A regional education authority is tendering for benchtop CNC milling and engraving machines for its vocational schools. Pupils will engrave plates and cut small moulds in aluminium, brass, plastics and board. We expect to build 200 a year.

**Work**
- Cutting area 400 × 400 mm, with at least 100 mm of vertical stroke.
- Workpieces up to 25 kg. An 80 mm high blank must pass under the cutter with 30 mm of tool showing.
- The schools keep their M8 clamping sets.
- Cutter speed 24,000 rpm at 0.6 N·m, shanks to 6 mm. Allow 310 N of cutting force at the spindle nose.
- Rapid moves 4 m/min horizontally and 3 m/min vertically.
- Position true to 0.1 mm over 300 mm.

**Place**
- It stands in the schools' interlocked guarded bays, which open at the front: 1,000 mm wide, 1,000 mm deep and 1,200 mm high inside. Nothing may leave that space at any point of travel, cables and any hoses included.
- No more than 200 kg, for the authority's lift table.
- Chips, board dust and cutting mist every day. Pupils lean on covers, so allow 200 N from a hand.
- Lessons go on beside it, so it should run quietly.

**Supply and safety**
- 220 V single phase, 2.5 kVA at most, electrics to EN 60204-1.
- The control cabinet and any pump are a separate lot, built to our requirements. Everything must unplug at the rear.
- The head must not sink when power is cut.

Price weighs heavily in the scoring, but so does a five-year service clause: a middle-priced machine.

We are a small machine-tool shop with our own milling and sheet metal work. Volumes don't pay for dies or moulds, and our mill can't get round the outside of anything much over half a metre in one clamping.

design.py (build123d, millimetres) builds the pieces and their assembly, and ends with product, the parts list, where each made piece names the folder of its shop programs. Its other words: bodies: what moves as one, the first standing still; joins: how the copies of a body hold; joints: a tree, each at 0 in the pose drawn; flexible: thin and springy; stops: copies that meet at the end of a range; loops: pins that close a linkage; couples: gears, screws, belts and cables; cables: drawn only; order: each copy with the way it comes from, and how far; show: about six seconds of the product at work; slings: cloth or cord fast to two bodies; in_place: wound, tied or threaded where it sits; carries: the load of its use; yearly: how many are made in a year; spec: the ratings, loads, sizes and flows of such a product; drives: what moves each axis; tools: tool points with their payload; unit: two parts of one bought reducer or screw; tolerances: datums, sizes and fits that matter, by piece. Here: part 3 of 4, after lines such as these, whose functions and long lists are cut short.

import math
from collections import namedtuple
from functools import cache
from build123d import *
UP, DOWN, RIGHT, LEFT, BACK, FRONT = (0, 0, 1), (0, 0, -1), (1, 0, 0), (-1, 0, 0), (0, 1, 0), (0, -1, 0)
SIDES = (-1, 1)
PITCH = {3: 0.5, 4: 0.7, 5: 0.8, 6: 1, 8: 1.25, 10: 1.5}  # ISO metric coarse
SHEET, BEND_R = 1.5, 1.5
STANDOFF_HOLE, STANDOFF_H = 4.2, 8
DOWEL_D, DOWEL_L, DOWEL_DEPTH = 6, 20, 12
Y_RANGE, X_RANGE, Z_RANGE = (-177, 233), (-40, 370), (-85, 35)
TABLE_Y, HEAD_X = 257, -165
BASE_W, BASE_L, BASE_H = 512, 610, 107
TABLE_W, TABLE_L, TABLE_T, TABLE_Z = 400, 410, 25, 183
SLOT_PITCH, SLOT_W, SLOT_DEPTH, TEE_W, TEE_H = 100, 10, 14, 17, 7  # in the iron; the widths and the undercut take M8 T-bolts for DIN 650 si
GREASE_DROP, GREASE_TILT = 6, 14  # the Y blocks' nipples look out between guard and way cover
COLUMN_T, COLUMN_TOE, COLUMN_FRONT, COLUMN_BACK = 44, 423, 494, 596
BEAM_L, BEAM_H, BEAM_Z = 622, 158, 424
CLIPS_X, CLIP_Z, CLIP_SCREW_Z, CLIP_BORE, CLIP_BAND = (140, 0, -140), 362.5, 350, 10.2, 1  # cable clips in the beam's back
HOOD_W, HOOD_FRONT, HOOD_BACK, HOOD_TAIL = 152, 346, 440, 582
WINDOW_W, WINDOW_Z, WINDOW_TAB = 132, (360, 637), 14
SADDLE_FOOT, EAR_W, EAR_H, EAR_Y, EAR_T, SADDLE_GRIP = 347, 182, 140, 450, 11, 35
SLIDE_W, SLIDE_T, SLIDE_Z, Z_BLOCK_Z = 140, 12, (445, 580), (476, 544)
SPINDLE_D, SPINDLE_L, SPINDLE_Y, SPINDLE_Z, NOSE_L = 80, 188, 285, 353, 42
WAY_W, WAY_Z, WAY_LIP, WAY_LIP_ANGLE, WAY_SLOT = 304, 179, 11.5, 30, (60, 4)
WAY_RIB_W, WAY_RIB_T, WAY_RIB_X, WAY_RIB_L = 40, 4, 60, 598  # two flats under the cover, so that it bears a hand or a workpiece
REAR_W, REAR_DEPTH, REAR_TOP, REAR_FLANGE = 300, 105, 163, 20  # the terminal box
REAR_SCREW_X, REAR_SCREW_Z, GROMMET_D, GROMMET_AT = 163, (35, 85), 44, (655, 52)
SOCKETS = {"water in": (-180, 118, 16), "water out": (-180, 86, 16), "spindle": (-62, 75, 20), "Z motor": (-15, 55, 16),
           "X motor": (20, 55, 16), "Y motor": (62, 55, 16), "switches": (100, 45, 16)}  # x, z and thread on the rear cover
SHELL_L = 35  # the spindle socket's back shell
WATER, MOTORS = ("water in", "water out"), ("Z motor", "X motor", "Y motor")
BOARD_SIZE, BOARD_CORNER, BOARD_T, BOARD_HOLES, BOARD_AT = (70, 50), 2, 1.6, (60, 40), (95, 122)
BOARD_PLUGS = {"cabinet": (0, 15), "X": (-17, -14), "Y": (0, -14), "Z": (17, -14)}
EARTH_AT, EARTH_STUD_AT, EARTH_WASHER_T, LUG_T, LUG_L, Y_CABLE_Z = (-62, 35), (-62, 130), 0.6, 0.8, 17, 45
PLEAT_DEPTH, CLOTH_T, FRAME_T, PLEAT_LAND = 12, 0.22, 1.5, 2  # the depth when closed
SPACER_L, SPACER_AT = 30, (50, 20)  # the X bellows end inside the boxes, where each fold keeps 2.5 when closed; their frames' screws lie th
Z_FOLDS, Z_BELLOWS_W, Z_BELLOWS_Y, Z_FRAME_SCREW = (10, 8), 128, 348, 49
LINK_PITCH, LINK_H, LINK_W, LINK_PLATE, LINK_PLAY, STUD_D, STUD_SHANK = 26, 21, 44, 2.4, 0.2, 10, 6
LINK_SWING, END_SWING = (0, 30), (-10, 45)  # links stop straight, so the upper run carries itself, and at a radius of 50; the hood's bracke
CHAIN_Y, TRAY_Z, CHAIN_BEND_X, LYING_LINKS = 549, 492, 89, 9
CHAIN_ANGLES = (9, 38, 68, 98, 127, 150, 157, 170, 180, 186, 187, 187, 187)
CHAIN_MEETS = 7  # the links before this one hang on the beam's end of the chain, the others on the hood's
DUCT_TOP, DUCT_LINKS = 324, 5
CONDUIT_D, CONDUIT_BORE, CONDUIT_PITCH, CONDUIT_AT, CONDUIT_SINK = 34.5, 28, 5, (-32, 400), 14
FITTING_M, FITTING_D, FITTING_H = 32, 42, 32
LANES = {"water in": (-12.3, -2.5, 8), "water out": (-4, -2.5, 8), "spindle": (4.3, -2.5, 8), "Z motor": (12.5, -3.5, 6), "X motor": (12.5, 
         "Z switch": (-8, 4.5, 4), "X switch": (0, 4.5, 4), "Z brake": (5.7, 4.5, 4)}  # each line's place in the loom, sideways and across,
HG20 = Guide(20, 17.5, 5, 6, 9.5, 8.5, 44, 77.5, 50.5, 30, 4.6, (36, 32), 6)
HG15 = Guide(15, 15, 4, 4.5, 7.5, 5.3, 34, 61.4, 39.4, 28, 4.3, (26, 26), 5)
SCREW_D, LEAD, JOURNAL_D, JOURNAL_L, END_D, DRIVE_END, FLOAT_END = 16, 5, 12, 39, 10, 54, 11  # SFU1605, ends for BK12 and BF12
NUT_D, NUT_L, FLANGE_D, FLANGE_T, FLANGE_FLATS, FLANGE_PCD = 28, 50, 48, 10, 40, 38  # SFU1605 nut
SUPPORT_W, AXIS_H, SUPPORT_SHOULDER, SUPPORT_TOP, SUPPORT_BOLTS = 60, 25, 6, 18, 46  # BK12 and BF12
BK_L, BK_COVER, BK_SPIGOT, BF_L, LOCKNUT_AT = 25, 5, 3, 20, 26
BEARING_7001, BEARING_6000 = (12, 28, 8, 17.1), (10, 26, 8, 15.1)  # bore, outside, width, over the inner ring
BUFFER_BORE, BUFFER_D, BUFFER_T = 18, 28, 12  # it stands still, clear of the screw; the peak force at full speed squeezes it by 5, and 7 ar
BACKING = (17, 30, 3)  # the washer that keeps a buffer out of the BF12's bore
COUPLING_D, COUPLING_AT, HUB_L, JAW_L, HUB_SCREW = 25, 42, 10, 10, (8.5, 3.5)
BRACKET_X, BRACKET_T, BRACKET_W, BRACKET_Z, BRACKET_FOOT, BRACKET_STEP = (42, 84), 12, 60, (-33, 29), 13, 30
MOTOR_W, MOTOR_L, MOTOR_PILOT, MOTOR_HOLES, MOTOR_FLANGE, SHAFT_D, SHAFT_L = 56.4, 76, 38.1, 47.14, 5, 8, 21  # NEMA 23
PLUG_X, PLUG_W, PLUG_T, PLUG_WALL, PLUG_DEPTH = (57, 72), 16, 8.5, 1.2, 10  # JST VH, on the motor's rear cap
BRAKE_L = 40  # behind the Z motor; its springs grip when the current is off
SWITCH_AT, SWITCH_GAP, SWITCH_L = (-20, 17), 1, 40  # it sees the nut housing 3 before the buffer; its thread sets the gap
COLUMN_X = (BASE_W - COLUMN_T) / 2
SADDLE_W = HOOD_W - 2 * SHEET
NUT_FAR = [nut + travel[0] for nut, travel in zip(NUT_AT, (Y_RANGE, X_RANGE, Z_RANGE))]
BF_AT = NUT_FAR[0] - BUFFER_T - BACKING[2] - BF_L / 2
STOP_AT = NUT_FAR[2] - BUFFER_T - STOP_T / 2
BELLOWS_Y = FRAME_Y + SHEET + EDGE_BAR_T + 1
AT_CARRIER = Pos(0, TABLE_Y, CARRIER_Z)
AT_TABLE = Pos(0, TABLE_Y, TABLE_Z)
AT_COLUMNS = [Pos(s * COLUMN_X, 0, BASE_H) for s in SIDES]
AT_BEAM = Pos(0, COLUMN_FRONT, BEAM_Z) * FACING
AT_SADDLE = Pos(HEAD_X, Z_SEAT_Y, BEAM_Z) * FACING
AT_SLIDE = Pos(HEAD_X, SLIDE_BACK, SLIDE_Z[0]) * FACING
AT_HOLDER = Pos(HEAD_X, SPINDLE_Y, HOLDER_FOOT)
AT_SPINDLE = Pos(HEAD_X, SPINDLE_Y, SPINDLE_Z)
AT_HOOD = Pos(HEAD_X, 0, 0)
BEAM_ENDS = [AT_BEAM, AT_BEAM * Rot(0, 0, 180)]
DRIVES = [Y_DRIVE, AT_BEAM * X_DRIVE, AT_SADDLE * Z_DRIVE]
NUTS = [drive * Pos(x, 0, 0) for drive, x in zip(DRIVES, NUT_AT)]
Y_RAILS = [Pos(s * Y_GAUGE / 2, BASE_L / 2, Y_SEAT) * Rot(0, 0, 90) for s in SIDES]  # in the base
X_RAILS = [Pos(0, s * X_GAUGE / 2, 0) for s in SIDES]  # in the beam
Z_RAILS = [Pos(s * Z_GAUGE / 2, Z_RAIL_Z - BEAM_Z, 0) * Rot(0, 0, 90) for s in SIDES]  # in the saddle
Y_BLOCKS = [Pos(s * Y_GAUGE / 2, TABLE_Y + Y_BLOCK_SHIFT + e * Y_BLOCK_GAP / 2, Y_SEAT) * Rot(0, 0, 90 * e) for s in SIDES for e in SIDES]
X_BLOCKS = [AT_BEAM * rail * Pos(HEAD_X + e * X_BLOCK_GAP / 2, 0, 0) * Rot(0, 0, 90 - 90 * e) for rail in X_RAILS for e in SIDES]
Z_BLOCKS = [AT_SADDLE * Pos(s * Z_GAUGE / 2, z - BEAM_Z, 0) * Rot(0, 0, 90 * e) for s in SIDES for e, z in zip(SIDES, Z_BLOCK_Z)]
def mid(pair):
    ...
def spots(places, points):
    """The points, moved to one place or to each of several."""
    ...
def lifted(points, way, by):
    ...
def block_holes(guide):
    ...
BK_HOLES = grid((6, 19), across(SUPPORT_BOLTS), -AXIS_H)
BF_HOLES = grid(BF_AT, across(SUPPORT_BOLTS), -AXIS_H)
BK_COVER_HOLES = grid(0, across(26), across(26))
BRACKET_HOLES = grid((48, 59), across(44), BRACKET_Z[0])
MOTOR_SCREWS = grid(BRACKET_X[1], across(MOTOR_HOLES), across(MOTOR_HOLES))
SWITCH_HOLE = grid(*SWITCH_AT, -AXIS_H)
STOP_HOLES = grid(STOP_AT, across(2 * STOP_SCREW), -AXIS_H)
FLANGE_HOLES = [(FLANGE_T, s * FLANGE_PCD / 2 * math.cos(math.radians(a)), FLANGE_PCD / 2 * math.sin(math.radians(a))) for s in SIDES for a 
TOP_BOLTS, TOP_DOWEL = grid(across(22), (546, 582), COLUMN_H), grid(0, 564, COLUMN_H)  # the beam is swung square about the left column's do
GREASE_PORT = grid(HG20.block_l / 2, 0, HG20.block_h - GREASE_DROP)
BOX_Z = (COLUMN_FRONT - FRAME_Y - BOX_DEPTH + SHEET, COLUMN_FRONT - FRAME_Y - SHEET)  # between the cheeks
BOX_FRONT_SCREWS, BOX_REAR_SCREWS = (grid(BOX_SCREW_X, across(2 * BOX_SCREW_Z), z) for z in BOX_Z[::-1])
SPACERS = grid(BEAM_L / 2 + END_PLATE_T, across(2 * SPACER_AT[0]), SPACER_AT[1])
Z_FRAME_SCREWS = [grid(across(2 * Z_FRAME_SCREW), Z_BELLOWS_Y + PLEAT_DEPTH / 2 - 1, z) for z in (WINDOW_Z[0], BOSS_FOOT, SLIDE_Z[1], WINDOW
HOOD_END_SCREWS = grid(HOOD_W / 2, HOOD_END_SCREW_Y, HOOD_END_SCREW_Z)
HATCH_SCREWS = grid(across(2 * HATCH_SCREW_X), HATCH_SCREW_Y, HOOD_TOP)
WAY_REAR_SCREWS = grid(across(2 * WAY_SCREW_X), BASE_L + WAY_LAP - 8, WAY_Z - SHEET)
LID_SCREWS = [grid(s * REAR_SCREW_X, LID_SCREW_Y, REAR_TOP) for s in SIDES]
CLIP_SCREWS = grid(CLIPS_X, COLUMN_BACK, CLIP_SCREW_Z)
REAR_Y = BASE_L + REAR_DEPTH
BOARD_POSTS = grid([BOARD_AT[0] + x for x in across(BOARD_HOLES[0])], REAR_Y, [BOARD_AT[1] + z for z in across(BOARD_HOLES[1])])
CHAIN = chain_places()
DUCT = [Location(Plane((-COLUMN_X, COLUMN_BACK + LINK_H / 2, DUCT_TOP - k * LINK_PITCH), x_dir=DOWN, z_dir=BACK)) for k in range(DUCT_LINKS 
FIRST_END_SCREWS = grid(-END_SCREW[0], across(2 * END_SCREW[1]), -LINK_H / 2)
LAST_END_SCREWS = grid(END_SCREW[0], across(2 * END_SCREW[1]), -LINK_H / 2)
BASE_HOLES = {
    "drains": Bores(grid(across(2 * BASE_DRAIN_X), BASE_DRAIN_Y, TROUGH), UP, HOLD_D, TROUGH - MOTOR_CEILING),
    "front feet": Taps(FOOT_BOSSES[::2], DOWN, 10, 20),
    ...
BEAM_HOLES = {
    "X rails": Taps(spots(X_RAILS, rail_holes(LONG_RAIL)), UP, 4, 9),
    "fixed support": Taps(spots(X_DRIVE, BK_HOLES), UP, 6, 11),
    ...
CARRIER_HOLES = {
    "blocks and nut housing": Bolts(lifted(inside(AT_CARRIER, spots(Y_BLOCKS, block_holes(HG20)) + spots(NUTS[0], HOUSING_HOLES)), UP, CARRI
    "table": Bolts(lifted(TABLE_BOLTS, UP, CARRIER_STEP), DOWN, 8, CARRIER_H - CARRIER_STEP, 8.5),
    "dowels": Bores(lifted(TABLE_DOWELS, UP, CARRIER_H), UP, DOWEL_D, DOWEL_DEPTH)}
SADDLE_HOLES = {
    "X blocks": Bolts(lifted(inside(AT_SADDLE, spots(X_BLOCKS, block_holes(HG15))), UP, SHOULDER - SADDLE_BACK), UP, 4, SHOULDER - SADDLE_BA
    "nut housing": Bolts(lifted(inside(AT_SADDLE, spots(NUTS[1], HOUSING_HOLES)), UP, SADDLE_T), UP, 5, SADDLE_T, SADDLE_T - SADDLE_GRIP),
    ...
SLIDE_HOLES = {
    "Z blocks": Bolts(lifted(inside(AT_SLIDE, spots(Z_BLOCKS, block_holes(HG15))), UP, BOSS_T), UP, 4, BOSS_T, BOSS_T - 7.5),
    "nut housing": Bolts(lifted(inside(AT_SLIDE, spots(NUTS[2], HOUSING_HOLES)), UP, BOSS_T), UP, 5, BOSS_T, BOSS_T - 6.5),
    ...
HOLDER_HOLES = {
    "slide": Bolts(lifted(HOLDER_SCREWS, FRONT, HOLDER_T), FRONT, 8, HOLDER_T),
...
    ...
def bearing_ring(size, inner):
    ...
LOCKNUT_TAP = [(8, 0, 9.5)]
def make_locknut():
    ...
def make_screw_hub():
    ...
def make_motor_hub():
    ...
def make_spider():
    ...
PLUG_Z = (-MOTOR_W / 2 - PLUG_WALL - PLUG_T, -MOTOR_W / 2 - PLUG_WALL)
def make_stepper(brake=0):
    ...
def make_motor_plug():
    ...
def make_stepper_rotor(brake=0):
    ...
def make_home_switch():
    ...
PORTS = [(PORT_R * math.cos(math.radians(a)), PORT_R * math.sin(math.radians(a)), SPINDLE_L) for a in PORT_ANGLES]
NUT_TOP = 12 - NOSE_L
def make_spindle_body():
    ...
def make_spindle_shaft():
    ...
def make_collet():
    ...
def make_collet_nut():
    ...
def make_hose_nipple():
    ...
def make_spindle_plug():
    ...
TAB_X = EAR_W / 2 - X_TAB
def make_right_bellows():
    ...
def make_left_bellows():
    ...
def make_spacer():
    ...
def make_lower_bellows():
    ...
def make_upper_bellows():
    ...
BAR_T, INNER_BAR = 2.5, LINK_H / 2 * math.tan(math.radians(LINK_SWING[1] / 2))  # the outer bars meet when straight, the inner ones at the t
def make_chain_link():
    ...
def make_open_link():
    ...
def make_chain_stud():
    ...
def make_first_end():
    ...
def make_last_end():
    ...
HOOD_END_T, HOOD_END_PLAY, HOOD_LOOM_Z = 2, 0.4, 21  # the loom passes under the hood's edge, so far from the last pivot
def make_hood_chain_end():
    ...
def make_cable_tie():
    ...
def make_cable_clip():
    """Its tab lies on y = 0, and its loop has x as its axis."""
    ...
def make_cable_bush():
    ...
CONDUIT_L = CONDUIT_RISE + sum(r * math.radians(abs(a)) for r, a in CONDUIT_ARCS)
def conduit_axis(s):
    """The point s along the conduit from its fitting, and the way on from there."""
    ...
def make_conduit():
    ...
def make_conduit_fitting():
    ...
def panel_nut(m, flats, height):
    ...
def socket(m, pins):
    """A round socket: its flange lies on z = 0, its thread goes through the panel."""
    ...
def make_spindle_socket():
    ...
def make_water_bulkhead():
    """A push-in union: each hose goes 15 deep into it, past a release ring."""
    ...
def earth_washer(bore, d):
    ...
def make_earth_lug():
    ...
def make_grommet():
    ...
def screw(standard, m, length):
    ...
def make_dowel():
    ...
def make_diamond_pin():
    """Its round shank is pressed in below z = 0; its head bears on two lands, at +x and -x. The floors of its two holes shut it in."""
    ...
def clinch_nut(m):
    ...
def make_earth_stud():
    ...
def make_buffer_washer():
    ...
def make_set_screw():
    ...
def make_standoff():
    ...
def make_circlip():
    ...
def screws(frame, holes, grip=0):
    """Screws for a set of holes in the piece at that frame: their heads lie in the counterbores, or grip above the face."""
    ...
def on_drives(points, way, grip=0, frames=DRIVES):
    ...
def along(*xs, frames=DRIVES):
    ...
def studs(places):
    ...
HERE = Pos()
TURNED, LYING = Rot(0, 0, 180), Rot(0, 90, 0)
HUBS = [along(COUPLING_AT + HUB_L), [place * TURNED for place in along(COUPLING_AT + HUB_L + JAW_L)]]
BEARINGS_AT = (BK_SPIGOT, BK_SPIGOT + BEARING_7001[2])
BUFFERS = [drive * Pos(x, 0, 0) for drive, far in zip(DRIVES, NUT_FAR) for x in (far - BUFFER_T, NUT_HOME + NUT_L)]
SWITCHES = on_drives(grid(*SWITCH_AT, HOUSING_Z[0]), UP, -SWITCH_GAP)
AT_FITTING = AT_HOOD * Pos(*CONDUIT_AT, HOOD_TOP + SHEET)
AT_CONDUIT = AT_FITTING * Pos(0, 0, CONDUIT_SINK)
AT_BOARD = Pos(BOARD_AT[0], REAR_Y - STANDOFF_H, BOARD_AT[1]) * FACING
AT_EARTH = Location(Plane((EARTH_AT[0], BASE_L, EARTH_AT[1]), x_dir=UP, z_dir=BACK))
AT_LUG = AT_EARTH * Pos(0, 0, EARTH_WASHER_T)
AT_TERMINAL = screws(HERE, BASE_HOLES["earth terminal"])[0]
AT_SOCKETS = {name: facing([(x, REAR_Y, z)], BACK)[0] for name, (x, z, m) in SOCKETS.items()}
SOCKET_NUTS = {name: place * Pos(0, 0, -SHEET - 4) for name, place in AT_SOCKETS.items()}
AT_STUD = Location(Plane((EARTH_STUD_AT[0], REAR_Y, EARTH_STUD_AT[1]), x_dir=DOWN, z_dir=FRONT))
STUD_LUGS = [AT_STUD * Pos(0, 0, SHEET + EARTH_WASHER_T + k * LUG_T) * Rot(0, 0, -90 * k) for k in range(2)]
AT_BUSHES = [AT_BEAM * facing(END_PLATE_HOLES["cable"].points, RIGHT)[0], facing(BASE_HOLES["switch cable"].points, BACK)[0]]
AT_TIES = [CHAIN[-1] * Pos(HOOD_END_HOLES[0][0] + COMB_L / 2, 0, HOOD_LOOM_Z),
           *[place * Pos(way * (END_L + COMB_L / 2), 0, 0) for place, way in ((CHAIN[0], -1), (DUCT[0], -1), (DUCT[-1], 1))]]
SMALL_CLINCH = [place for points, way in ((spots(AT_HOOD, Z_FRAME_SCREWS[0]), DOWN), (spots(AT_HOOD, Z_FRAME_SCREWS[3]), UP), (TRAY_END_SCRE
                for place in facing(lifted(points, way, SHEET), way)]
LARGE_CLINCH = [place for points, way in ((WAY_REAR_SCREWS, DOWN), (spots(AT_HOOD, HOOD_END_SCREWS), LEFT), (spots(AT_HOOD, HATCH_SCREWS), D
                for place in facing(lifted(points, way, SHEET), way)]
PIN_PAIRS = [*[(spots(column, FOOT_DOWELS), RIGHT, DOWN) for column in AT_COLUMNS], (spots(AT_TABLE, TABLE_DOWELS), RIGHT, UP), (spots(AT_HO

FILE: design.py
DOWELS, DIAMONDS = ([Location(Plane(pair[k], x_dir=lands, z_dir=way)) for pair, lands, way in PIN_PAIRS] for k in range(2))
DOWELS += facing(spots(AT_COLUMNS[0], TOP_DOWEL), UP)
GREASE_NIPPLES = [Location(Plane(port, x_dir=Vector(math.copysign(1, port[0]), 0, math.tan(math.radians(GREASE_TILT))).normalized(), z_dir=way))
                  for port, way in zip(spots(Y_BLOCKS, GREASE_PORT), (FRONT, BACK) * 2)]
CARRIER_SCREWS = screws(AT_CARRIER, CARRIER_HOLES["blocks and nut housing"])
LINKS, MOVING = len(CHAIN) - 1, len(CHAIN_ANGLES)
OPEN_LINKS = 2  # next to the hood their inner bars are snapped out, and the cables enter there

if __name__ == "__main__":
    y_rail, x_rail, z_rail, large_block, small_block = make_y_rail(), make_x_rail(), make_z_rail(), make_large_block(), make_small_block()
    column, end_plate, beam_strip, end_box, box_cheek, front_cheek = make_column(), make_end_plate(), make_beam_strip(), make_end_box(), make_box_cheek(), make_front_cheek()
    large_cap, small_cap, backing, set_screw, motor_plug = rail_cap(HG20), rail_cap(HG15), make_buffer_washer(), make_set_screw(), make_motor_plug()
    inner_strip, outer_strip, way_rib, edge_bar, spacer, grease_nipple = make_inner_spoil_strip(), make_outer_spoil_strip(), make_way_rib(), make_edge_bar(), make_spacer(), make_grease_nipple()
    tie, clip, bush, lock_washer, earth_lug = make_cable_tie(), make_cable_clip(), make_cable_bush(), earth_washer(5.3, 10), make_earth_lug()
    long_screw, ball_nut, nut_housing, buffer = make_long_ball_screw(), make_ball_nut(), make_nut_housing(), ring(BUFFER_BORE, BUFFER_D, BUFFER_T)
    fixed_support, support_cover, floating_support, locknut = make_fixed_support(), make_support_cover(), make_floating_support(), make_locknut()
    thrust_outer, thrust_inner, radial_outer, radial_inner = (bearing_ring(size, inner) for size in (BEARING_7001, BEARING_6000) for inner in (False, True))
    inner_collar, outer_collar = ring(JOURNAL_D, 17, BK_SPIGOT), ring(JOURNAL_D, 17, LOCKNUT_AT - BEARINGS_AT[1] - BEARING_7001[2])
    bracket, stepper, rotor, screw_hub, motor_hub, spider = make_motor_bracket(), make_stepper(), make_stepper_rotor(), make_screw_hub(), make_motor_hub(), make_spider()
    switch, switch_nut, circlip, nipple = make_home_switch(), panel_nut(8, 13, 4), make_circlip(), make_hose_nipple()
    dowel, diamond = make_dowel(), make_diamond_pin()
    link, open_link, stud, first_end, standoff = make_chain_link(), make_open_link(), make_chain_stud(), make_first_end(), make_standoff()
    bulkhead, gx16, m16_nut, m3_clinch, m4_clinch = make_water_bulkhead(), socket(16, 4), panel_nut(16, 19, 4), clinch_nut(3), clinch_nut(4)
    cap, pan = (lambda m, length: screw("ISO4762", m, length)), (lambda m, length: screw("ISO7045", m, length))
    button, sunk = screw("ISO7380", 4, 8), screw("ISO10642", 3, 6)

    assembly = Compound(children=[
        HERE * make_base(),  # Base-1
        *[place * column for place in AT_COLUMNS],  # Column
        AT_BEAM * make_beam(),  # Beam-1
        AT_CARRIER * make_carrier(),  # Carrier-1
        AT_TABLE * make_table(),  # Table-1
        *[AT_TABLE * Pos(k * SLOT_PITCH, 0, TABLE_T) * inner_strip for k in (-1, 0, 1)],  # Inner spoil strip
        *[AT_TABLE * Pos(s * (TABLE_W - SPOIL_W[1]) / 2, 0, TABLE_T) * outer_strip for s in SIDES],  # Outer spoil strip
        AT_SADDLE * make_saddle(),  # Saddle-1
        AT_SLIDE * make_z_slide(),  # Z slide-1
        AT_HOLDER * make_spindle_holder(),  # Spindle holder-1
        AT_HOLDER * make_clamp_cap(),  # Clamp cap-1
        *[place * end_plate for place in BEAM_ENDS],  # End plate
        *[place * Pos(0, 0, -DOWEL_L / 2) * dowel for place in DOWELS],  # Dowel
        *[place * diamond for place in DIAMONDS],  # Diamond pin
        *[place * cap(10, 40) for place in screws(HERE, BASE_HOLES["column bolts"])],  # Column bolt
        *[place * cap(8, 25) for place in screws(AT_BEAM, BEAM_HOLES["column bolts"])],  # Beam bolt
        *[place * cap(8, 30) for place in screws(AT_CARRIER, CARRIER_HOLES["table"])],  # Table bolt
        *[place * cap(8, 30) for place in screws(AT_HOLDER, HOLDER_HOLES["slide"])],  # Holder bolt
        *[place * cap(8, 25) for place in screws(AT_HOLDER, HOLDER_HOLES["behind the spindle"])],  # Inner holder bolt
        *[place * cap(6, 40) for place in screws(AT_HOLDER, CAP_HOLES["pinch screws"])],  # Pinch screw
        *[place * cap(6, 30) for end in BEAM_ENDS for place in screws(end, END_PLATE_HOLES["beam"])],  # End plate screw
        *[place * y_rail for place in Y_RAILS],  # Y rail
        *[AT_BEAM * place * x_rail for place in X_RAILS],  # X rail
        *[AT_SADDLE * place * z_rail for place in Z_RAILS],  # Z rail
        *[place * large_block for place in Y_BLOCKS],  # Large guide block
        *[place * grease_nipple for place in GREASE_NIPPLES],  # Grease nipple
        *[place * small_block for place in X_BLOCKS + Z_BLOCKS],  # Small guide block
        *[place * cap(5, 20) for place in screws(HERE, BASE_HOLES["Y rails"], HG20.h - HG20.sink)],  # Y rail screw
        *[place * cap(4, 16) for place in screws(AT_BEAM, BEAM_HOLES["X rails"], HG15.h - HG15.sink)],  # X rail screw
        *[place * cap(4, 16) for place in screws(AT_SADDLE, SADDLE_HOLES["Z rails"], HG15.h - HG15.sink)],  # Z rail screw
        *[place * large_cap for place in screws(HERE, BASE_HOLES["Y rails"], HG20.h)],  # Large rail cap
        *[place * small_cap for place in screws(AT_BEAM, BEAM_HOLES["X rails"], HG15.h) + screws(AT_SADDLE, SADDLE_HOLES["Z rails"], HG15.h)],  # Small rail cap
        *[place * cap(5, 12) for place in CARRIER_SCREWS[:16]],  # Y block screw
        *[place * cap(5, 16) for place in CARRIER_SCREWS[16:]],  # Y housing screw
        *[place * cap(4, 40) for place in screws(AT_SADDLE, SADDLE_HOLES["X blocks"])],  # X block screw
        *[place * cap(5, 45) for place in screws(AT_SADDLE, SADDLE_HOLES["nut housing"])],  # X housing screw
        *[place * cap(4, 12) for place in screws(AT_SLIDE, SLIDE_HOLES["Z blocks"])],  # Z block screw
        *[place * cap(5, 16) for place in screws(AT_SLIDE, SLIDE_HOLES["nut housing"])],  # Z housing screw
        *[place * long_screw for place in DRIVES[:2]],  # Long ball screw
        DRIVES[2] * make_short_ball_screw(),  # Short ball screw-1
        *[place * ball_nut for place in NUTS],  # Ball nut
        *[place * nut_housing for place in NUTS],  # Nut housing
        *[place * cap(5, 20) for place in on_drives(FLANGE_HOLES, LEFT, FLANGE_T, NUTS)],  # Flange screw
        *[place * buffer for place in BUFFERS],  # Buffer
        *[place * LYING * backing for place in along(NUT_FAR[0] - BUFFER_T - BACKING[2], frames=DRIVES[:2])],  # Buffer washer
        *[place * fixed_support for place in DRIVES],  # Fixed support
        *[place * support_cover for place in DRIVES],  # Support cover
        *[place * cap(3, 10) for place in on_drives(BK_COVER_HOLES, LEFT, BK_COVER)],  # Support cover screw
        *[place * LYING * thrust_outer for place in along(*BEARINGS_AT)],  # Thrust bearing outer ring
        *[place * LYING * thrust_inner for place in along(*BEARINGS_AT)],  # Thrust bearing inner ring
        *[place * inner_collar for place in DRIVES],  # Inner collar
        *[place * outer_collar for place in along(BEARINGS_AT[1] + BEARING_7001[2])],  # Outer collar
        *[place * locknut for place in along(LOCKNUT_AT)],  # Locknut
        *[place * set_screw for place in on_drives(LOCKNUT_TAP, UP, 0.5, along(LOCKNUT_AT))],  # Locknut set screw

        *[place * cap(6, 40) for place in on_drives(BK_HOLES, UP, AXIS_H + SUPPORT_SHOULDER)],  # Fixed support screw
        *[place * floating_support for place in along(BF_AT, frames=DRIVES[:2])],  # Floating support
        *[place * LYING * radial_outer for place in along(BF_AT - BEARING_6000[2] / 2, frames=DRIVES[:2])],  # Floating bearing outer ring
        *[place * LYING * radial_inner for place in along(BF_AT - BEARING_6000[2] / 2, frames=DRIVES[:2])],  # Floating bearing inner ring
        *[place * LYING * circlip for place in along(CLIP_AT + 0.1, frames=DRIVES[:2])],  # Circlip
        *[place * cap(6, 40) for place in on_drives(BF_HOLES, UP, AXIS_H + SUPPORT_SHOULDER, DRIVES[:2])],  # Floating support screw
        DRIVES[2] * Pos(STOP_AT, 0, 0) * make_stop_plate(),  # Stop plate-1
        *[place * cap(5, 40) for place in on_drives(STOP_HOLES, UP, AXIS_H + SUPPORT_SHOULDER, DRIVES[2:])],  # Stop plate screw
        *[place * bracket for place in DRIVES],  # Motor bracket
        *[place * cap(5, 20) for place in on_drives(BRACKET_HOLES, UP, BRACKET_FOOT)],  # Bracket screw
        *[place * screw_hub for place in HUBS[0]],  # Screw hub
        *[place * spider for place in along(COUPLING_AT + HUB_L + 0.5)],  # Spider
        *[place * motor_hub for place in HUBS[1]],  # Motor hub
        *[hub * Pos(-6, *HUB_SCREW) * cap(3, 10) for pair in zip(*HUBS) for hub in pair],  # Hub screw
        *[place * stepper for place in along(BRACKET_X[1], frames=DRIVES[:2])],  # Stepper motor
        *[place * rotor for place in along(BRACKET_X[1], frames=DRIVES[:2])],  # Stepper rotor
        DRIVES[2] * Pos(BRACKET_X[1], 0, 0) * make_stepper(BRAKE_L),  # Braked motor-1
        DRIVES[2] * Pos(BRACKET_X[1], 0, 0) * make_stepper_rotor(BRAKE_L),  # Braked rotor-1
        *[place * motor_plug for place in along(BRACKET_X[1])],  # Motor plug
        *[place * cap(5, 16) for place in on_drives(MOTOR_SCREWS, RIGHT, MOTOR_FLANGE)],  # Motor screw
        *[place * switch for place in SWITCHES],  # Home switch
        *[place * switch_nut for place in on_drives(SWITCH_HOLE, UP)],  # Switch nut
        AT_SPINDLE * make_spindle_body(),  # Spindle motor-1
        AT_SPINDLE * make_spindle_shaft(),  # Spindle shaft-1
        AT_SPINDLE * make_collet(),  # Collet-1
        AT_SPINDLE * make_collet_nut(),  # Collet nut-1
        *[AT_SPINDLE * Pos(*p) * nipple for p in PORTS],  # Hose nipple
        AT_SPINDLE * Pos(0, 0, SPINDLE_L) * Rot(0, 0, 45) * make_spindle_plug(),  # Spindle plug-1
        HERE * make_front_cover(),  # Front cover-1
        *[Pos(x, 0, 0) * front_cheek for x in (-BASE_W / 2 - SHEET, BASE_W / 2)],  # Front cheek
        *[place * pan(5, 10) for side in ("left", "right") for place in screws(HERE, BASE_HOLES[f"front cover, {side}"], SHEET)],  # Front cover screw
        HERE * make_way_cover(),  # Way cover-1
        *[Pos(s * WAY_RIB_X, BASE_L / 2, WAY_Z - SHEET) * way_rib for s in SIDES],  # Way rib
        *[place * button for place in screws(HERE, BASE_HOLES["way cover"], SHEET) + facing(lifted(WAY_REAR_SCREWS, UP, SHEET), UP)],  # Way cover screw
        HERE * make_left_guard(),  # Left guard-1
        HERE * make_right_guard(),  # Right guard-1
        *[place * pan(4, 8) for place in screws(HERE, BASE_HOLES["guards"], SHEET)],  # Guard screw
        *[place * beam_strip for place in BEAM_ENDS],  # Beam strip
        *[place * button for place in screws(AT_BEAM, BEAM_HOLES["strips"], SHEET)],  # Strip screw
        *[place * end_box for place in BEAM_ENDS],  # End box
        *[place * Pos(0, 0, z) * box_cheek for place in BEAM_ENDS for z in (BOX_Z[1], BOX_Z[0] - SHEET)],  # Box cheek
        *[place * Pos(BEAM_L / 2, 0, BOX_Z[1]) * Rot(180, 0, 0) * edge_bar for place in BEAM_ENDS],  # Edge bar
        *[end * place * pan(4, 5) for end in BEAM_ENDS for place in facing(lifted(BOX_FRONT_SCREWS, UP, SHEET), UP)],  # Edge bar screw
        *[place * pan(4, 8) for end in BEAM_ENDS for face in ("rear", "top") for place in screws(end, END_PLATE_HOLES[f"box, {face}"], SHEET)],  # Box screw
        AT_HOOD * make_hood(),  # Hood-1
        AT_HOOD * Pos(-HOOD_W / 2, 0, 0) * make_left_hood_side(),  # Left hood side-1
        AT_HOOD * Pos(SADDLE_W / 2, 0, 0) * make_right_hood_side(),  # Right hood side-1
        *[place * pan(4, 8) for side in ("left", "right") for place in screws(AT_SADDLE, SADDLE_HOLES[f"hood, {side}"], SHEET)],  # Hood screw
        AT_HOOD * make_hood_hatch(),  # Hood hatch-1
        *[AT_HOOD * place * button for place in facing(lifted(HATCH_SCREWS, UP, SHEET), UP)],  # Hatch screw
        HERE * make_rear_cover(),  # Rear cover-1
        HERE * make_left_rear_cheek(),  # Left rear cheek-1
        HERE * make_right_rear_cheek(),  # Right rear cheek-1
        *[place * pan(4, 8) for place in screws(HERE, BASE_HOLES["rear cover"], SHEET)],  # Rear cover screw
        HERE * make_end_wall(),  # End wall-1
        *[place * pan(4, 8) for place in screws(HERE, BASE_HOLES["end wall"], SHEET)],  # End wall screw
        HERE * make_rear_lid(),  # Rear lid-1
        *[place * pan(4, 8) for side in LID_SCREWS for place in facing(lifted(side, UP, SHEET), UP)],  # Lid screw
        *[place * m4_clinch for place in LARGE_CLINCH],  # Clinch nut
        *[place * m3_clinch for place in SMALL_CLINCH],  # Small clinch nut
        Pos(HEAD_X + TAB_X, BELLOWS_Y, BEAM_Z) * make_right_bellows(),  # Right bellows-1
        Pos(HEAD_X - TAB_X, BELLOWS_Y, BEAM_Z) * Rot(0, 180, 0) * make_left_bellows(),  # Left bellows-1
        *[place * pan(4, 8) for place in screws(AT_SADDLE, SADDLE_HOLES["bellows"], EAR_Y - BELLOWS_Y)],  # Bellows tab screw
        *[end * place * spacer for end in BEAM_ENDS for place in facing(SPACERS, RIGHT)],  # Spacer
        *[end * place * button for end in BEAM_ENDS for place in facing(lifted(SPACERS, RIGHT, SPACER_L + FRAME_T), RIGHT)],  # Bellows frame screw
        Pos(HEAD_X, Z_BELLOWS_Y, WINDOW_Z[0]) * Rot(0, -90, 0) * make_lower_bellows(),  # Lower bellows-1
        Pos(HEAD_X, Z_BELLOWS_Y, SLIDE_Z[1]) * Rot(0, -90, 0) * make_upper_bellows(),  # Upper bellows-1
        *[AT_HOOD * place * screw("ISO7380", 3, 6) for points, way in zip(Z_FRAME_SCREWS, (UP, DOWN, UP, DOWN)) for place in facing(lifted(points, way, FRAME_T), way)],  # Z bellows screw
        HERE * make_chain_tray(),  # Chain tray-1
        *[place * pan(4, 8) for place in screws(AT_BEAM, BEAM_HOLES["tray"], SHEET)],  # Tray screw
        *[place * first_end for place in (CHAIN[0], DUCT[0])],  # First chain end
        *[place * link for place in CHAIN[:LINKS - OPEN_LINKS] + DUCT[:-1]],  # Chain link
        *[place * open_link for place in CHAIN[LINKS - OPEN_LINKS:-1]],  # Open chain link
        CHAIN[-1] * make_hood_chain_end(),  # Hood chain end-1
        DUCT[-1] * make_last_end(),  # Last chain end-1
        *[place * stud for place in studs(CHAIN + DUCT)],  # Chain stud
        *[place * sunk for place in on_drives(FIRST_END_SCREWS, UP, BAR_T, [CHAIN[0], DUCT[0]]) + on_drives(LAST_END_SCREWS, UP, BAR_T, DUCT[-1:])],  # Chain end screw
        *[AT_HOOD * place * pan(4, 8) for place in facing(lifted(HOOD_END_SCREWS, RIGHT, HOOD_END_T), RIGHT)],  # Hood end screw
        *[place * tie for place in AT_TIES],  # Cable tie
        *[Pos(x, COLUMN_BACK, CLIP_Z) * clip for x in CLIPS_X],  # Cable clip
        *[place * pan(3, 6) for place in facing(lifted(CLIP_SCREWS, BACK, 2 * CLIP_BAND), BACK)],  # Clip screw
        *[place * bush for place in AT_BUSHES],  # Cable bush
        AT_FITTING * make_conduit_fitting(),  # Conduit fitting-1
        AT_FITTING * Pos(0, 0, -SHEET - 7) * panel_nut(FITTING_M, 39, 7),  # Fitting nut-1
        AT_CONDUIT * make_conduit(),  # Conduit-1
        Pos(-REAR_W / 2 - SHEET, *GROMMET_AT) * make_grommet(),  # Grommet-1
        *[AT_SOCKETS[name] * bulkhead for name in WATER],  # Water bulkhead
        *[SOCKET_NUTS[name] * m16_nut for name in WATER],  # Bulkhead nut
        *[AT_SOCKETS[name] * gx16 for name in MOTORS[1:]],  # Socket
        AT_SOCKETS["Z motor"] * socket(16, 6),  # Z socket-1
        AT_SOCKETS["switches"] * socket(16, 5),  # Switch socket-1
        *[SOCKET_NUTS[name] * m16_nut for name in (*MOTORS, "switches")],  # Socket nut
        AT_SOCKETS["spindle"] * make_spindle_socket(),  # Spindle socket-1
        SOCKET_NUTS["spindle"] * panel_nut(20, 23, 4),  # Spindle socket nut-1
        *[place * standoff for place in facing(BOARD_POSTS, FRONT)],  # Standoff
        AT_BOARD * make_switch_board(),  # Switch board-1
        *[place * pan(3, 6) for place in facing(lifted(BOARD_POSTS, FRONT, STANDOFF_H + BOARD_T), FRONT)],  # Board screw
        *[place * lock_washer for place in (AT_EARTH, AT_STUD * Pos(0, 0, SHEET))],  # Earth lock washer
        *[place * earth_lug for place in (AT_LUG, *STUD_LUGS)],  # Earth lug
        AT_LUG * Pos(0, 0, LUG_T) * pan(5, 10),  # Earth screw-1
        AT_STUD * make_earth_stud(),  # Earth stud-1
        STUD_LUGS[1] * Pos(0, 0, LUG_T) * panel_nut(5, 8, 4.7),  # Earth nut-1
        AT_TERMINAL * earth_washer(6.4, 11),  # Terminal lock washer-1
        AT_TERMINAL * Pos(0, 0, EARTH_WASHER_T) * cap(6, 12),  # Earth terminal screw-1
    ])


# The product
YELLOW, BLACK = "#fcca08 paint", "#221a14 paint"
AXES = ("Y", "X", "Z")
CARRIERS = ("frame", "frame", "head")  # the body that each axis stands on
CARRIED = ("table", "head", "slide")
BALL_SCREWS = ("Long ball screw-1", "Long ball screw-2", "Short ball screw-1")
STEPPERS = ("Stepper motor-1", "Stepper motor-2", "Braked motor-1")
ROTORS = ("Stepper rotor-1", "Stepper rotor-2", "Braked rotor-1")
LINK_NAMES = [f"Chain link-{k + 1}" for k in range(LINKS - OPEN_LINKS)] + [f"Open chain link-{k + 1}" for k in range(OPEN_LINKS)]
DUCT_NAMES = [f"Chain link-{LINKS - OPEN_LINKS + k + 1}" for k in range(DUCT_LINKS)]
LINK_BODIES = ["frame"] + [f"chain link {k + 1}" for k in range(MOVING)] + ["head"]


def some(name, count=1, batch=0):
    """The names of a batch of copies."""
    return [f"{name}-{batch * count + k + 1}" for k in range(count)]


def made(name, material, finish):
    return {name: {"folder": name.lower().replace(" ", "_"), "material": material, "finish": finish}}


def standard(code, *names, finish="blackened steel"):
    return {name: {"bought": code, "finish": finish} for name in names}


def bought(name, material, finish, grams=None, threads=()):
    return {"bought": name, "material": material, "finish": finish, **({"grams": grams} if grams else {}), **({"threads": list(threads)} if threads else {})}


def thread(male, d, pitch, start, end):
    return {"male": male, "d": d, "pitch": pitch, "from": list(start), "to": list(end)}


def tapped(points, way, m, depth, pitch=None):
    return [thread(False, m, pitch or PITCH[m], p, q) for p, q in zip(points, lifted(points, way, -depth))]


def upright(male, d, pitch, z):
    return [thread(male, d, pitch, (0, 0, z[0]), (0, 0, z[1]))]


def toward(frame, way):
    return [round(v, 4) for v in (frame * Pos(*way)).position - frame.position]


def put(names, way=UP, travel=60):
    return {"put": names, "from": list(way), "travel": travel}


def spinning(k):
    """What turns with the screw of axis k."""
    parts = [BALL_SCREWS[k], ROTORS[k], *some("Thrust bearing inner ring", 2, k), *some("Hub screw", 2, k)]
    parts += [f"{name}-{k + 1}" for name in ("Inner collar", "Outer collar", "Locknut", "Locknut set screw", "Screw hub", "Spider", "Motor hub")]
    return parts + [f"{name}-{k + 1}" for name in ("Floating bearing inner ring", "Circlip") if k < 2]


def with_nut(k):
    return [f"Ball nut-{k + 1}", f"Nut housing-{k + 1}", *some("Flange screw", 6, k), *some(f"{AXES[k]} block screw", 16), *some(f"{AXES[k]} housing screw", 4)]


def drive_steps(k):
    """How the drive of axis k goes together. The Y screw is fed into its housing under the table; the others are built on the bench."""
    n, axis = k + 1, AXES[k]
    motor, far, top, side = (toward(DRIVES[k], way) for way in (RIGHT, LEFT, UP, DOWN))
    support = {"group": f"{axis} fixed support", "steps": [
        {"put": [f"Fixed support-{n}"]},
        *[put([f"Thrust bearing outer ring-{2 * k + j}", f"Thrust bearing inner ring-{2 * k + j}"], far, 30) for j in (2, 1)],
        put([f"Support cover-{n}"], far, 20), put(some("Support cover screw", 4, k), far, 20), put([f"Buffer-{2 * n}"], far, 20)]}
    stack = [f"Floating support-{n}", f"Buffer washer-{n}"] if k < 2 else ["Stop plate-1"]
    far_end = {"group": f"{axis} far end", "steps": [{"put": stack[:1]}, *[put([name], motor, 20) for name in (*stack[1:], f"Buffer-{2 * n - 1}")]]}
    screw_set = [put([BALL_SCREWS[k], f"Ball nut-{n}"], far, 620), put(some("Flange screw", 6, k), far, 30), put([f"Inner collar-{n}"], motor, 70),
                 put([f"@{axis} fixed support"], motor, 80), put([f"Outer collar-{n}"], motor, 50), put([f"Locknut-{n}"], motor, 40), put([f"Locknut set screw-{n}"], top, 10),
                 put([f"@{axis} far end"], far, 50)]
    if k < 2:
        screw_set += [put([f"Floating bearing outer ring-{n}", f"Floating bearing inner ring-{n}"], far, 20), put([f"Circlip-{n}"], far, 10)]
    if k:
        screw_set = [{"group": f"{axis} screw set", "steps": [{"put": [f"Nut housing-{n}"]}, *screw_set]}, put([f"@{axis} screw set"], top, 120)]
    coupling = {"group": f"{axis} coupling", "steps": [{"put": [f"Screw hub-{n}"]}, put([f"Spider-{n}"], motor, 20), put([f"Motor hub-{n}"], motor, 20)]}
    return [support, far_end, *screw_set, put(some("Fixed support screw", 4, k) + (some("Floating support screw", 2, k) if k < 2 else some("Stop plate screw", 2)), top),
            put([f"Motor bracket-{n}"], motor), put(some("Bracket screw", 4, k), top), coupling, put([f"@{axis} coupling"], motor),
            put([STEPPERS[k], ROTORS[k]], motor), put(some("Motor screw", 4, k), motor, 130), put(some("Hub screw", 2, k), top, 30)]


def second_rail_steps():
    """The second Y rail follows the first: the table is run to each end, and the screws that it uncovers are tightened and capped."""
    return [{**put(some(name, 5, half)), "aside": {copy: [0, travel, 0] for copy in CARRIAGE}} for half, travel in enumerate(Y_RANGE[::-1]) for name in ("Y rail screw", "Large rail cap")]


def plug_step(k):
    return put([f"Motor plug-{k + 1}"], toward(DRIVES[k], LEFT), PLUG_DEPTH + 2)


def switch_steps(k):
    return [put([f"Home switch-{k + 1}"], toward(DRIVES[k], DOWN), 50), put([f"Switch nut-{k + 1}"], toward(DRIVES[k], UP), 30)]


def chain_steps(names, places, first):
    """Each fork goes over the tongue before it, and two studs pin it."""
    steps = [put([name], toward(place, RIGHT), 25) for name, place in zip(names, places)]
    return steps + [put([f"Chain stud-{2 * (first + k) + j}" for k in range(len(places))], toward(places[0], (0, s, 0)), 15) for j, s in ((1, -1), (2, 1))]


def hinge_of(k):
    """The joint at the fork of moving link k; the last one is the hood's bracket."""
    turn = (*CHAIN_ANGLES, 180)[k] - (0, *CHAIN_ANGLES)[k]
    swing = [limit - turn for limit in (END_SWING if k == MOVING else LINK_SWING)]
    pair, axis = (LINK_BODIES[k:k + 2], FRONT) if k < CHAIN_MEETS else (LINK_BODIES[k:k + 2][::-1], BACK)
    return {"name": f"chain {k + 1}", "type": "hinge", "on": pair[0], "moves": pair[1], "at": list(CHAIN[LYING_LINKS + k].position), "axis": list(axis), "range": swing, "limp": True}


def unrolled(x):
    """X, and the chain's hinges with it: the links lie on the tray, turn evenly, and run straight to the hood."""
    start, turn, reach = x / (2 * LINK_PITCH), 27, CHAIN[-1].position - CHAIN[LYING_LINKS].position
    for _ in range(200):
        angles = [min(max((k + 1 - start) * turn, 0), CHAIN_ANGLES[-1]) for k in range(MOVING)]
        run, rise = (LINK_PITCH * sum(part(math.radians(a)) for a in angles) for part in (math.cos, math.sin))
        start, turn = start + (reach.X + x - run) / 100, turn - (reach.Z - rise) / 8
    change = [0, *[(a - posed) * bool(x) for a, posed in zip(angles, CHAIN_ANGLES)]]
    return {"X": x, **{f"chain {k + 1}": round(change[k + 1] - change[k], 3) for k in range(MOVING) if not 0 <= k - CHAIN_MEETS < 3}}


def at_work(*moves):
    return [{"move": {**move, "spindle": round(900 * sum(t for _, t in moves[:k + 1]))}, "seconds": seconds, "steady": True} for k, (move, seconds) in enumerate(moves)]


# The loom: each station is (body, middle, way on, sideways); each cable keeps its lane in it.
def in_conduit(s, twist):
    point, way = map(Vector, conduit_axis(s))
    side = Vector(RIGHT).rotate(Axis((0, 0, 0), way), twist)
    return ("head", tuple(AT_CONDUIT.position + point + side * 4), tuple(-way), tuple(side))


CONDUIT_X = HEAD_X + CONDUIT_AT[0]
IN_CONDUIT = [in_conduit(s, twist) for s, twist in ((CONDUIT_L, 0), (450, 0), (340, 0), (290, 0), (240, 0), (190, 0), (140, 15), (86, 45), (45, 70), (0, 90))]
IN_HOOD = [*[("head", (CONDUIT_X, 404, z), DOWN, BACK) for z in (776, 736)], ("head", (CONDUIT_X - 8, 416, 694), (-0.2, 0.6, -1), (0.7, 0.7, 0)), ("head", (CONDUIT_X - 10, 460, 668), (0.1, 1, -0.3), RIGHT),
           ("head", (CONDUIT_X + 2, 506, 644), (0.3, 0.7, -0.7), (1, -0.3, 0)), ("head", (HEAD_X - 12, 532, 605), (0.5, 0.3, -0.8), (0.6, -0.8, 0))]
UNDER_HOOD = [("head", (HEAD_X + 32, 547, 585), (1, 0.05, -0.05), FRONT), ("head", tuple(AT_TIES[0].position), RIGHT, FRONT), ("head", (HEAD_X + 86, CHAIN_Y, 589), (1, 0, 0.25), FRONT)]
IN_CHAIN = [(LINK_BODIES[max(k + 1 - LYING_LINKS, 0)], spots(CHAIN[k], [(LINK_PITCH / 2, 0, 0)])[0], toward(CHAIN[k], LEFT), FRONT)
            for k in (*range(LINKS - OPEN_LINKS - 1, LYING_LINKS - 2, -1), 0)]
TO_DUCT = [("frame", tuple(AT_TIES[1].position), LEFT, FRONT), ("frame", (-COLUMN_X, 598, TRAY_Z), (0, 1, -0.4), LEFT), ("frame", (-COLUMN_X, 620, 440), DOWN, LEFT)]
IN_DUCT = [("frame", tuple(place.position), DOWN, LEFT) for place in AT_TIES[2:]]
TO_REAR = [("frame", (-236, 626, 104), (0, 0.4, -1), (-1, -0.3, 0)), ("frame", (-229, 647, 58), (0.4, 0.3, -0.85), (-0.5, -0.85, 0)),
           ("frame", (-198, GROMMET_AT[0], 38), RIGHT, FRONT),  # the loom sags here, so that drips fall off before the grommet
           *[("frame", (-REAR_W / 2 + x, *GROMMET_AT), RIGHT, FRONT) for x in (-8, 8)]]
HEAD_TO_DUCT = UNDER_HOOD + IN_CHAIN + TO_DUCT + IN_DUCT
HEAD_TO_REAR = HEAD_TO_DUCT + TO_REAR


def lane(name, stations):
    points = []
    for body, middle, way, side in stations:
        way = Vector(way).normalized()
        side = (Vector(side) - way * Vector(side).dot(way)).normalized()
        points.append([body, list(Vector(middle) + side * LANES[name][0] + way.cross(side) * LANES[name][1]), list(way)])
    return points


def via(body, *points):
    return [[body, list(point), list(way)] for point, way in points]


def leaving(body, frame, point, way):
    return via(body, (spots(frame, [point])[0], toward(frame, way)))


def to_socket(name):
    x, z, _ = SOCKETS[name]
    return via("frame", ((x, REAR_Y - (SHELL_L - 10 if name == "spindle" else 12), z), BACK))


def to_board(name):
    return via("frame", (spots(AT_BOARD, [(*BOARD_PLUGS[name], BOARD_T)])[0], BACK))


def from_motor(k):
    return leaving(CARRIERS[k], DRIVES[k], (BRACKET_X[1] + PLUG_X[0], 0, mid(PLUG_Z)), LEFT)


def in_clips(above):
    return via("frame", *[((x, COLUMN_BACK - CLIP_BORE / 2, CLIP_Z + above), LEFT) for x in CLIPS_X], ((-208, 626, 412 + above), (-1, 0, 0.2)))


def from_lug(place):
    return leaving("frame", place, (LUG_L - 5, 0, 2.3), RIGHT)


def from_switch(k):
    return leaving(CARRIERS[k], SWITCHES[k], (0, 0, -SWITCH_L), DOWN)


def cable(d, finish, *runs):
    return {"d": d, "finish": finish, "through": [point for run in runs for point in run]}


SPINDLE_UNIT = "water-cooled spindle motor GDZ-80, 1.5 kW 220 V 400 Hz, 0.6 N m at 24000 rpm, ER11, three 7002 bearings"
STEPPER_UNIT = "stepper motor NEMA 23, 57 x 76, 1.8 degrees, 3 A, 2 N m"
BRAKED_UNIT = "stepper motor NEMA 23, 57 x 116, 1.8 degrees, 3 A, 2 N m, with spring-applied brake, 1.5 N m, 24 V 0.4 A"
SCREW_UNIT = "ball screw SFU1605 C7 with its nut, ends machined for BK12"
CHAIN_UNIT = "drag chain 16 x 34, pitch 26, R50, self-supporting, with end brackets"
COUPLING_UNIT = "jaw coupling 25 x 30, bores 8 and 10, clamp hubs, 5 N m"
CONDUIT_UNIT = "corrugated conduit AD34.5 with M32 fitting"
THRUST_UNIT = "angular contact ball bearing 7001 2RS, 12 x 28 x 8"
JOURNAL_THREAD = [thread(True, JOURNAL_D, 1, (BK_L, 0, 0), (JOURNAL_L, 0, 0))]
ALUMINIUM, IRON, CARBON_STEEL, SHEET_STEEL = "aluminium 6061-T6", "cast iron", "steel C45", "steel DC01"
MILD_STEEL, PHENOLIC = "mild steel S235", "phenolic laminate"
NOSE = (HEAD_X, SPINDLE_Y, SPINDLE_Z - NOSE_L)
SHOW_X = range(LINK_PITCH, X_RANGE[1], LINK_PITCH)
SPOIL_STRIPS = [*some("Inner spoil strip", 3), *some("Outer spoil strip", 2)]
CARRIAGE = ["Table-1", *SPOIL_STRIPS, "Carrier-1", *some("Table bolt", 6), "Dowel-3", "Diamond pin-3", *some("Large guide block", 4), *some("Grease nipple", 4),
            "Nut housing-1", *some("Y block screw", 16), *some("Y housing screw", 4)]

product = {
    "name": "Twitte desktop CNC milling machine",
    "yearly": 200,
    "pieces": {
        **made("Base", IRON, BLACK), **made("Column", IRON, YELLOW), **made("Beam", IRON, YELLOW), **made("Table", IRON, BLACK), **made("Carrier", ALUMINIUM, "aluminium"),
        **made("Inner spoil strip", PHENOLIC, "#3a2e26 plastic"), **made("Outer spoil strip", PHENOLIC, "#3a2e26 plastic"),
        **made("Way rib", MILD_STEEL, YELLOW), **made("Edge bar", MILD_STEEL, YELLOW), **made("Hood chain end", "PA12", "#38302a plastic"),
        **{k: v for name in ("Saddle", "Z slide", "Spindle holder", "Clamp cap", "End plate") for k, v in made(name, ALUMINIUM, YELLOW).items()},
        **made("Nut housing", CARBON_STEEL, "blackened steel"), **made("Motor bracket", ALUMINIUM, "aluminium"), **made("Stop plate", ALUMINIUM, "aluminium"),
        **{k: v for name in ("Front cover", "Front cheek", "Way cover", "Left guard", "Right guard", "Beam strip", "End box", "Box cheek", "Hood", "Hood hatch",
                             "Left hood side", "Right hood side", "Rear cover", "Left rear cheek", "Right rear cheek", "End wall", "Rear lid", "Chain tray") for k, v in made(name, SHEET_STEEL, YELLOW).items()},
        **made("Switch board", "FR4", "green plastic"),
        "Y rail": bought("profile rail HGR20 x 600", "steel", "steel", 1330),
        "X rail": bought("profile rail HGR15 x 600", "steel", "steel", 870),
        "Z rail": bought("profile rail HGR15 x 260", "steel", "steel", 380),
        "Large rail cap": bought("rail cap C5", "acetal (POM)", "green plastic"), "Small rail cap": bought("rail cap C4", "acetal (POM)", "green plastic"),
        "Large guide block": bought("guide block HGH20CA", "steel", "steel", 300, tapped(block_holes(HG20), UP, HG20.m, HG20.thread) + tapped(GREASE_PORT, RIGHT, 6, 7, 0.75)),
        "Grease nipple": bought("grease nipple M6 x 0.75, 45 degrees", "brass", "brass", threads=upright(True, 6, 0.75, (0, -5))),
        "Small guide block": bought("guide block HGH15CA", "steel", "steel", 180, tapped(block_holes(HG15), UP, HG15.m, HG15.thread)),
        "Long ball screw": bought(SCREW_UNIT, "steel", "steel", 740, JOURNAL_THREAD),
        "Short ball screw": bought(SCREW_UNIT, "steel", "steel", 330, JOURNAL_THREAD),
        "Ball nut": bought(SCREW_UNIT, "steel", "steel", 200),
        "Buffer": bought("polyurethane buffer ring 18 x 28 x 12, 90 Shore A", "TPU", "black rubber"),
        "Fixed support": bought("fixed screw support BK12, housing", "steel", "blackened steel", 290, tapped(BK_COVER_HOLES, LEFT, 3, 9)),
        "Support cover": bought("fixed screw support BK12, cover", "steel", "blackened steel"),
        "Inner collar": bought("fixed screw support BK12, collar 12 x 17 x 3", "steel", "steel"),
        "Outer collar": bought("fixed screw support BK12, collar 12 x 17 x 7", "steel", "steel"),
        "Locknut": bought("locknut RN12, M12 x 1", "steel", "blackened steel", threads=tapped([(0, 0, 0)], LEFT, JOURNAL_D, JOURNAL_L - LOCKNUT_AT, 1) + tapped(LOCKNUT_TAP, UP, 4, 3.5)),
        **standard("ISO4026 M4x4", "Locknut set screw"),  # it has a brass tip
        "Thrust bearing outer ring": bought(THRUST_UNIT, "steel", "steel", 14), "Thrust bearing inner ring": bought(THRUST_UNIT, "steel", "steel", 7),
        "Floating support": bought("floating screw support BF12, housing", "steel", "blackened steel", 250),
        **standard("BEARING 6000", "Floating bearing outer ring", "Floating bearing inner ring", finish="steel"),
        "Circlip": {**bought("circlip DIN 471 10 x 1", "spring steel", "blackened steel"), "flexible": True}, **standard("ISO7089 M16", "Buffer washer", finish="zinc steel"),
        "Diamond pin": bought("diamond locating pin 6 x 23, hardened and ground, shank p6, head e8", "steel", "steel"),
        **standard("ISO2338 6x20", "Dowel", finish="steel"), **standard("ISO4035 M8x1", "Switch nut", finish="steel"),
        "Screw hub": bought(COUPLING_UNIT, "aluminium", "aluminium", threads=tapped([(-6, HUB_SCREW[0], -0.5)], UP, 3, 7)),
        "Motor hub": bought(COUPLING_UNIT, "aluminium", "aluminium", threads=tapped([(-6, HUB_SCREW[0], -0.5)], UP, 3, 7)),
        "Spider": bought(COUPLING_UNIT, "TPU", "red plastic"),
        "Stepper motor": bought(STEPPER_UNIT, "steel", "black paint", 800), "Stepper rotor": bought(STEPPER_UNIT, "steel", "steel", 300),
        "Braked motor": bought(BRAKED_UNIT, "steel", "black paint", 1230), "Braked rotor": bought(BRAKED_UNIT, "steel", "steel", 320),
        "Motor plug": bought("four-pole plug JST VH, 10 A", "PA6", "white plastic"),
        "Home switch": bought("inductive home switch M8 x 40, flush, range 2 mm, NPN, normally closed, 24 V 10 mA", "brass", "chrome", 20, upright(True, 8, 1, (-0.4, 5 - SWITCH_L))),
        "Spindle motor": bought(SPINDLE_UNIT, "stainless steel", "stainless steel", 3400, tapped(PORTS, UP, 8, 7, 1) + upright(True, 18, 1, (SPINDLE_L + 4, SPINDLE_L + 12))),
        "Spindle shaft": bought(SPINDLE_UNIT, "steel", "steel", 650, upright(True, 14, 0.75, (4 - NOSE_L, NUT_TOP + 2))),
        "Collet": bought("collet ER11, 6 mm", "steel", "steel"),
        "Collet nut": bought("collet nut ER11-A, M14 x 0.75", "steel", "blackened steel", threads=upright(False, 14, 0.75, (NUT_TOP, 3 - NOSE_L))),
        "Hose nipple": bought("hose nipple M8 x 1 with union nut, for hose 8 x 5", "brass", "chrome", threads=upright(True, 8, 1, (0, -6))),
        "Spindle plug": bought("four-pin plug of the spindle, with cable clamp, 250 V 10 A", "zinc", "chrome", 35, upright(False, 18, 1, (5, 12))),
        **{f"{side} bellows": bought(f"pleated bellows with end frames, {size}", "fabric", "#2e2824 fabric", grams) for side, size, grams in (
            ("Right", "152 wide, 25 folds, right", 90), ("Left", "152 wide, 25 folds, left", 90), ("Lower", "128 wide, 10 folds", 50), ("Upper", "128 wide, 8 folds", 45))},
        "Spacer": bought("hexagon spacer M4 x 30, male and female", "steel", "zinc steel", threads=upright(True, 4, 0.7, (0, -6)) + upright(False, 4, 0.7, (SPACER_L, SPACER_L - 9))),
        **{name: bought(CHAIN_UNIT, "PA6", "#38302a plastic") for name in ("Chain link", "Open chain link", "First chain end", "Last chain end")},
        "Chain stud": bought(CHAIN_UNIT, "PA6", "#fcd808 plastic"),
        "Conduit": bought(CONDUIT_UNIT, "PA6", "black plastic", 45),
        "Conduit fitting": bought(CONDUIT_UNIT, "PA6", "#38302a plastic", threads=upright(True, FITTING_M, 1.5, (0, -11))),
        "Fitting nut": bought("locknut M32 x 1.5, nylon", "PA6", "black plastic", threads=upright(False, FITTING_M, 1.5, (0, 7))),
        "Earth lock washer": bought("toothed lock washer DIN 6798 A 5.3", "steel", "zinc steel"), "Earth lug": bought("ring terminal M5 for 1.5 mm2", "copper", "chrome"),
        "Terminal lock washer": bought("toothed lock washer DIN 6798 A 6.4", "steel", "zinc steel"),
        "Grommet": bought("sealing cable entry for a 44 hole, six cables, IP65", "rubber NBR", "black rubber"),
        "Cable bush": bought("rubber cable bush for a 12 hole", "rubber NBR", "black rubber"), "Cable clip": bought("nylon P-clip 10", "PA6", "black plastic"),
        "Cable tie": bought("cable tie 4.8 x 160", "PA6", "black plastic"),
        **{name: bought(what, "brass", "chrome", threads=upright(True, m, 1, (0, -12))) for name, what, m in (
            ("Water bulkhead", "push-in bulkhead union M16 x 1 for hose 8 x 5", 16), ("Socket", "four-pin panel socket GX16, 125 V 5 A", 16),
            ("Z socket", "six-pin panel socket GX16, 125 V 5 A", 16), ("Switch socket", "five-pin panel socket GX16, 125 V 5 A", 16), ("Spindle socket", "shielded panel socket, three poles and a leading earth, IP67, with sealed back shell, 400 V 16 A", 20))},
        **{name: bought(f"panel nut M{m} x 1", "brass", "chrome", threads=upright(False, m, 1, (0, 4))) for name, m in (("Bulkhead nut", 16), ("Socket nut", 16), ("Spindle socket nut", 20))},
        **standard("CLINCH M4", "Clinch nut", finish="zinc steel"), **standard("CLINCH M3", "Small clinch nut", finish="zinc steel"),
        **standard("STANDOFF M3x8", "Standoff", finish="zinc steel"), **standard("STUD M5x12", "Earth stud", finish="zinc steel"), **standard("ISO4032 M5", "Earth nut", finish="zinc steel"),
        # The short screws of covers, bellows and chain go in with medium thread lock; the others hold by their preload.
        **standard("ISO4762 M10x40", "Column bolt"), **standard("ISO4762 M8x25", "Beam bolt", "Inner holder bolt"), **standard("ISO4762 M8x30", "Table bolt"),
        **standard("ISO4762 M8x30", "Holder bolt", finish=YELLOW), **standard("ISO4762 M6x30", "End plate screw"), **standard("ISO4762 M6x12", "Earth terminal screw", finish="zinc steel"),
        **standard("ISO4762 M6x40", "Fixed support screw", "Floating support screw"), **standard("ISO4762 M6x40", "Pinch screw", finish="zinc steel"),
        **standard("ISO4762 M5x12", "Y block screw"), **standard("ISO4762 M5x16", "Y housing screw", "Z housing screw", "Motor screw"),

        **standard("ISO4762 M5x20", "Y rail screw", "Flange screw", "Bracket screw"),
        **standard("ISO4762 M5x40", "Stop plate screw"), **standard("ISO4762 M5x45", "X housing screw"),
        **standard("ISO4762 M4x16", "X rail screw", "Z rail screw"), **standard("ISO4762 M4x40", "X block screw"), **standard("ISO4762 M4x12", "Z block screw"),
        **standard("ISO4762 M3x10", "Support cover screw", "Hub screw"), **standard("ISO10642 M3x6", "Chain end screw", finish="zinc steel"),
        **standard("ISO7045 M5x10", "Front cover screw", "Earth screw", finish="zinc steel"), **standard("ISO7045 M3x6", "Board screw", "Clip screw", finish="zinc steel"),
        **standard("ISO7045 M4x8", "Guard screw", "Box screw", "Hood screw", "Rear cover screw", "Bellows tab screw", "Tray screw", "Hood end screw", finish="zinc steel"),
        **standard("ISO7045 M4x8", "End wall screw", "Lid screw", finish="zinc steel"), **standard("ISO7045 M4x5", "Edge bar screw", finish="zinc steel"),
        **standard("ISO7380 M4x8", "Way cover screw", "Strip screw", "Bellows frame screw", "Hatch screw", finish="zinc steel"), **standard("ISO7380 M3x6", "Z bellows screw", finish="zinc steel")},
    "bodies": {
        "frame": ["Base-1"],  # the duct and the links that always lie on the tray are hinged too, but never move
        "table": [*CARRIAGE, "Ball nut-1", *some("Flange screw", 6)],
        "head": ["Saddle-1", *some("Small guide block", 4), *with_nut(1), *some("Z rail", 2), *some("Z rail screw", 10), *some("Small rail cap", 10, 2), "Fixed support-3", "Support cover-3",
                 *some("Support cover screw", 4, 2), *some("Thrust bearing outer ring", 2, 2), *some("Fixed support screw", 4, 2), "Stop plate-1", *some("Stop plate screw", 2), *some("Buffer", 2, 2),
                 "Motor bracket-3", *some("Bracket screw", 4, 2), STEPPERS[2], "Motor plug-3", *some("Motor screw", 4, 2), "Home switch-3", "Switch nut-3",
                 "Hood-1", "Left hood side-1", "Right hood side-1", *some("Hood screw", 6), *some("Clinch nut", 2, 1), "Hood chain end-1", *some("Hood end screw", 2),
                 "Hood hatch-1", *some("Hatch screw", 4), *some("Clinch nut", 4, 1),
                 "Cable tie-1", "Conduit fitting-1", "Fitting nut-1", "Conduit-1",
                 *some("Bellows tab screw", 4), "Lower bellows-1", "Upper bellows-1", *some("Small clinch nut", 4), *some("Z bellows screw", 2), *some("Z bellows screw", 2, 3)],
        "slide": ["Z slide-1", *some("Small guide block", 4, 1), *with_nut(2), "Spindle holder-1", "Clamp cap-1", *some("Holder bolt", 4), *some("Pinch screw", 4),
                  *some("Inner holder bolt", 2), "Dowel-4", "Diamond pin-4", "Spindle motor-1", *some("Hose nipple", 2), "Spindle plug-1", *some("Z bellows screw", 2, 1), *some("Z bellows screw", 2, 2)],
        "spindle": ["Spindle shaft-1", "Collet-1", "Collet nut-1"],
        **{f"{axis} screw": spinning(k) for k, axis in enumerate(AXES)},
        **{LINK_BODIES[k + 1]: [LINK_NAMES[LYING_LINKS + k], *some("Chain stud", 2, LYING_LINKS + k + 1)] for k in range(MOVING)}},
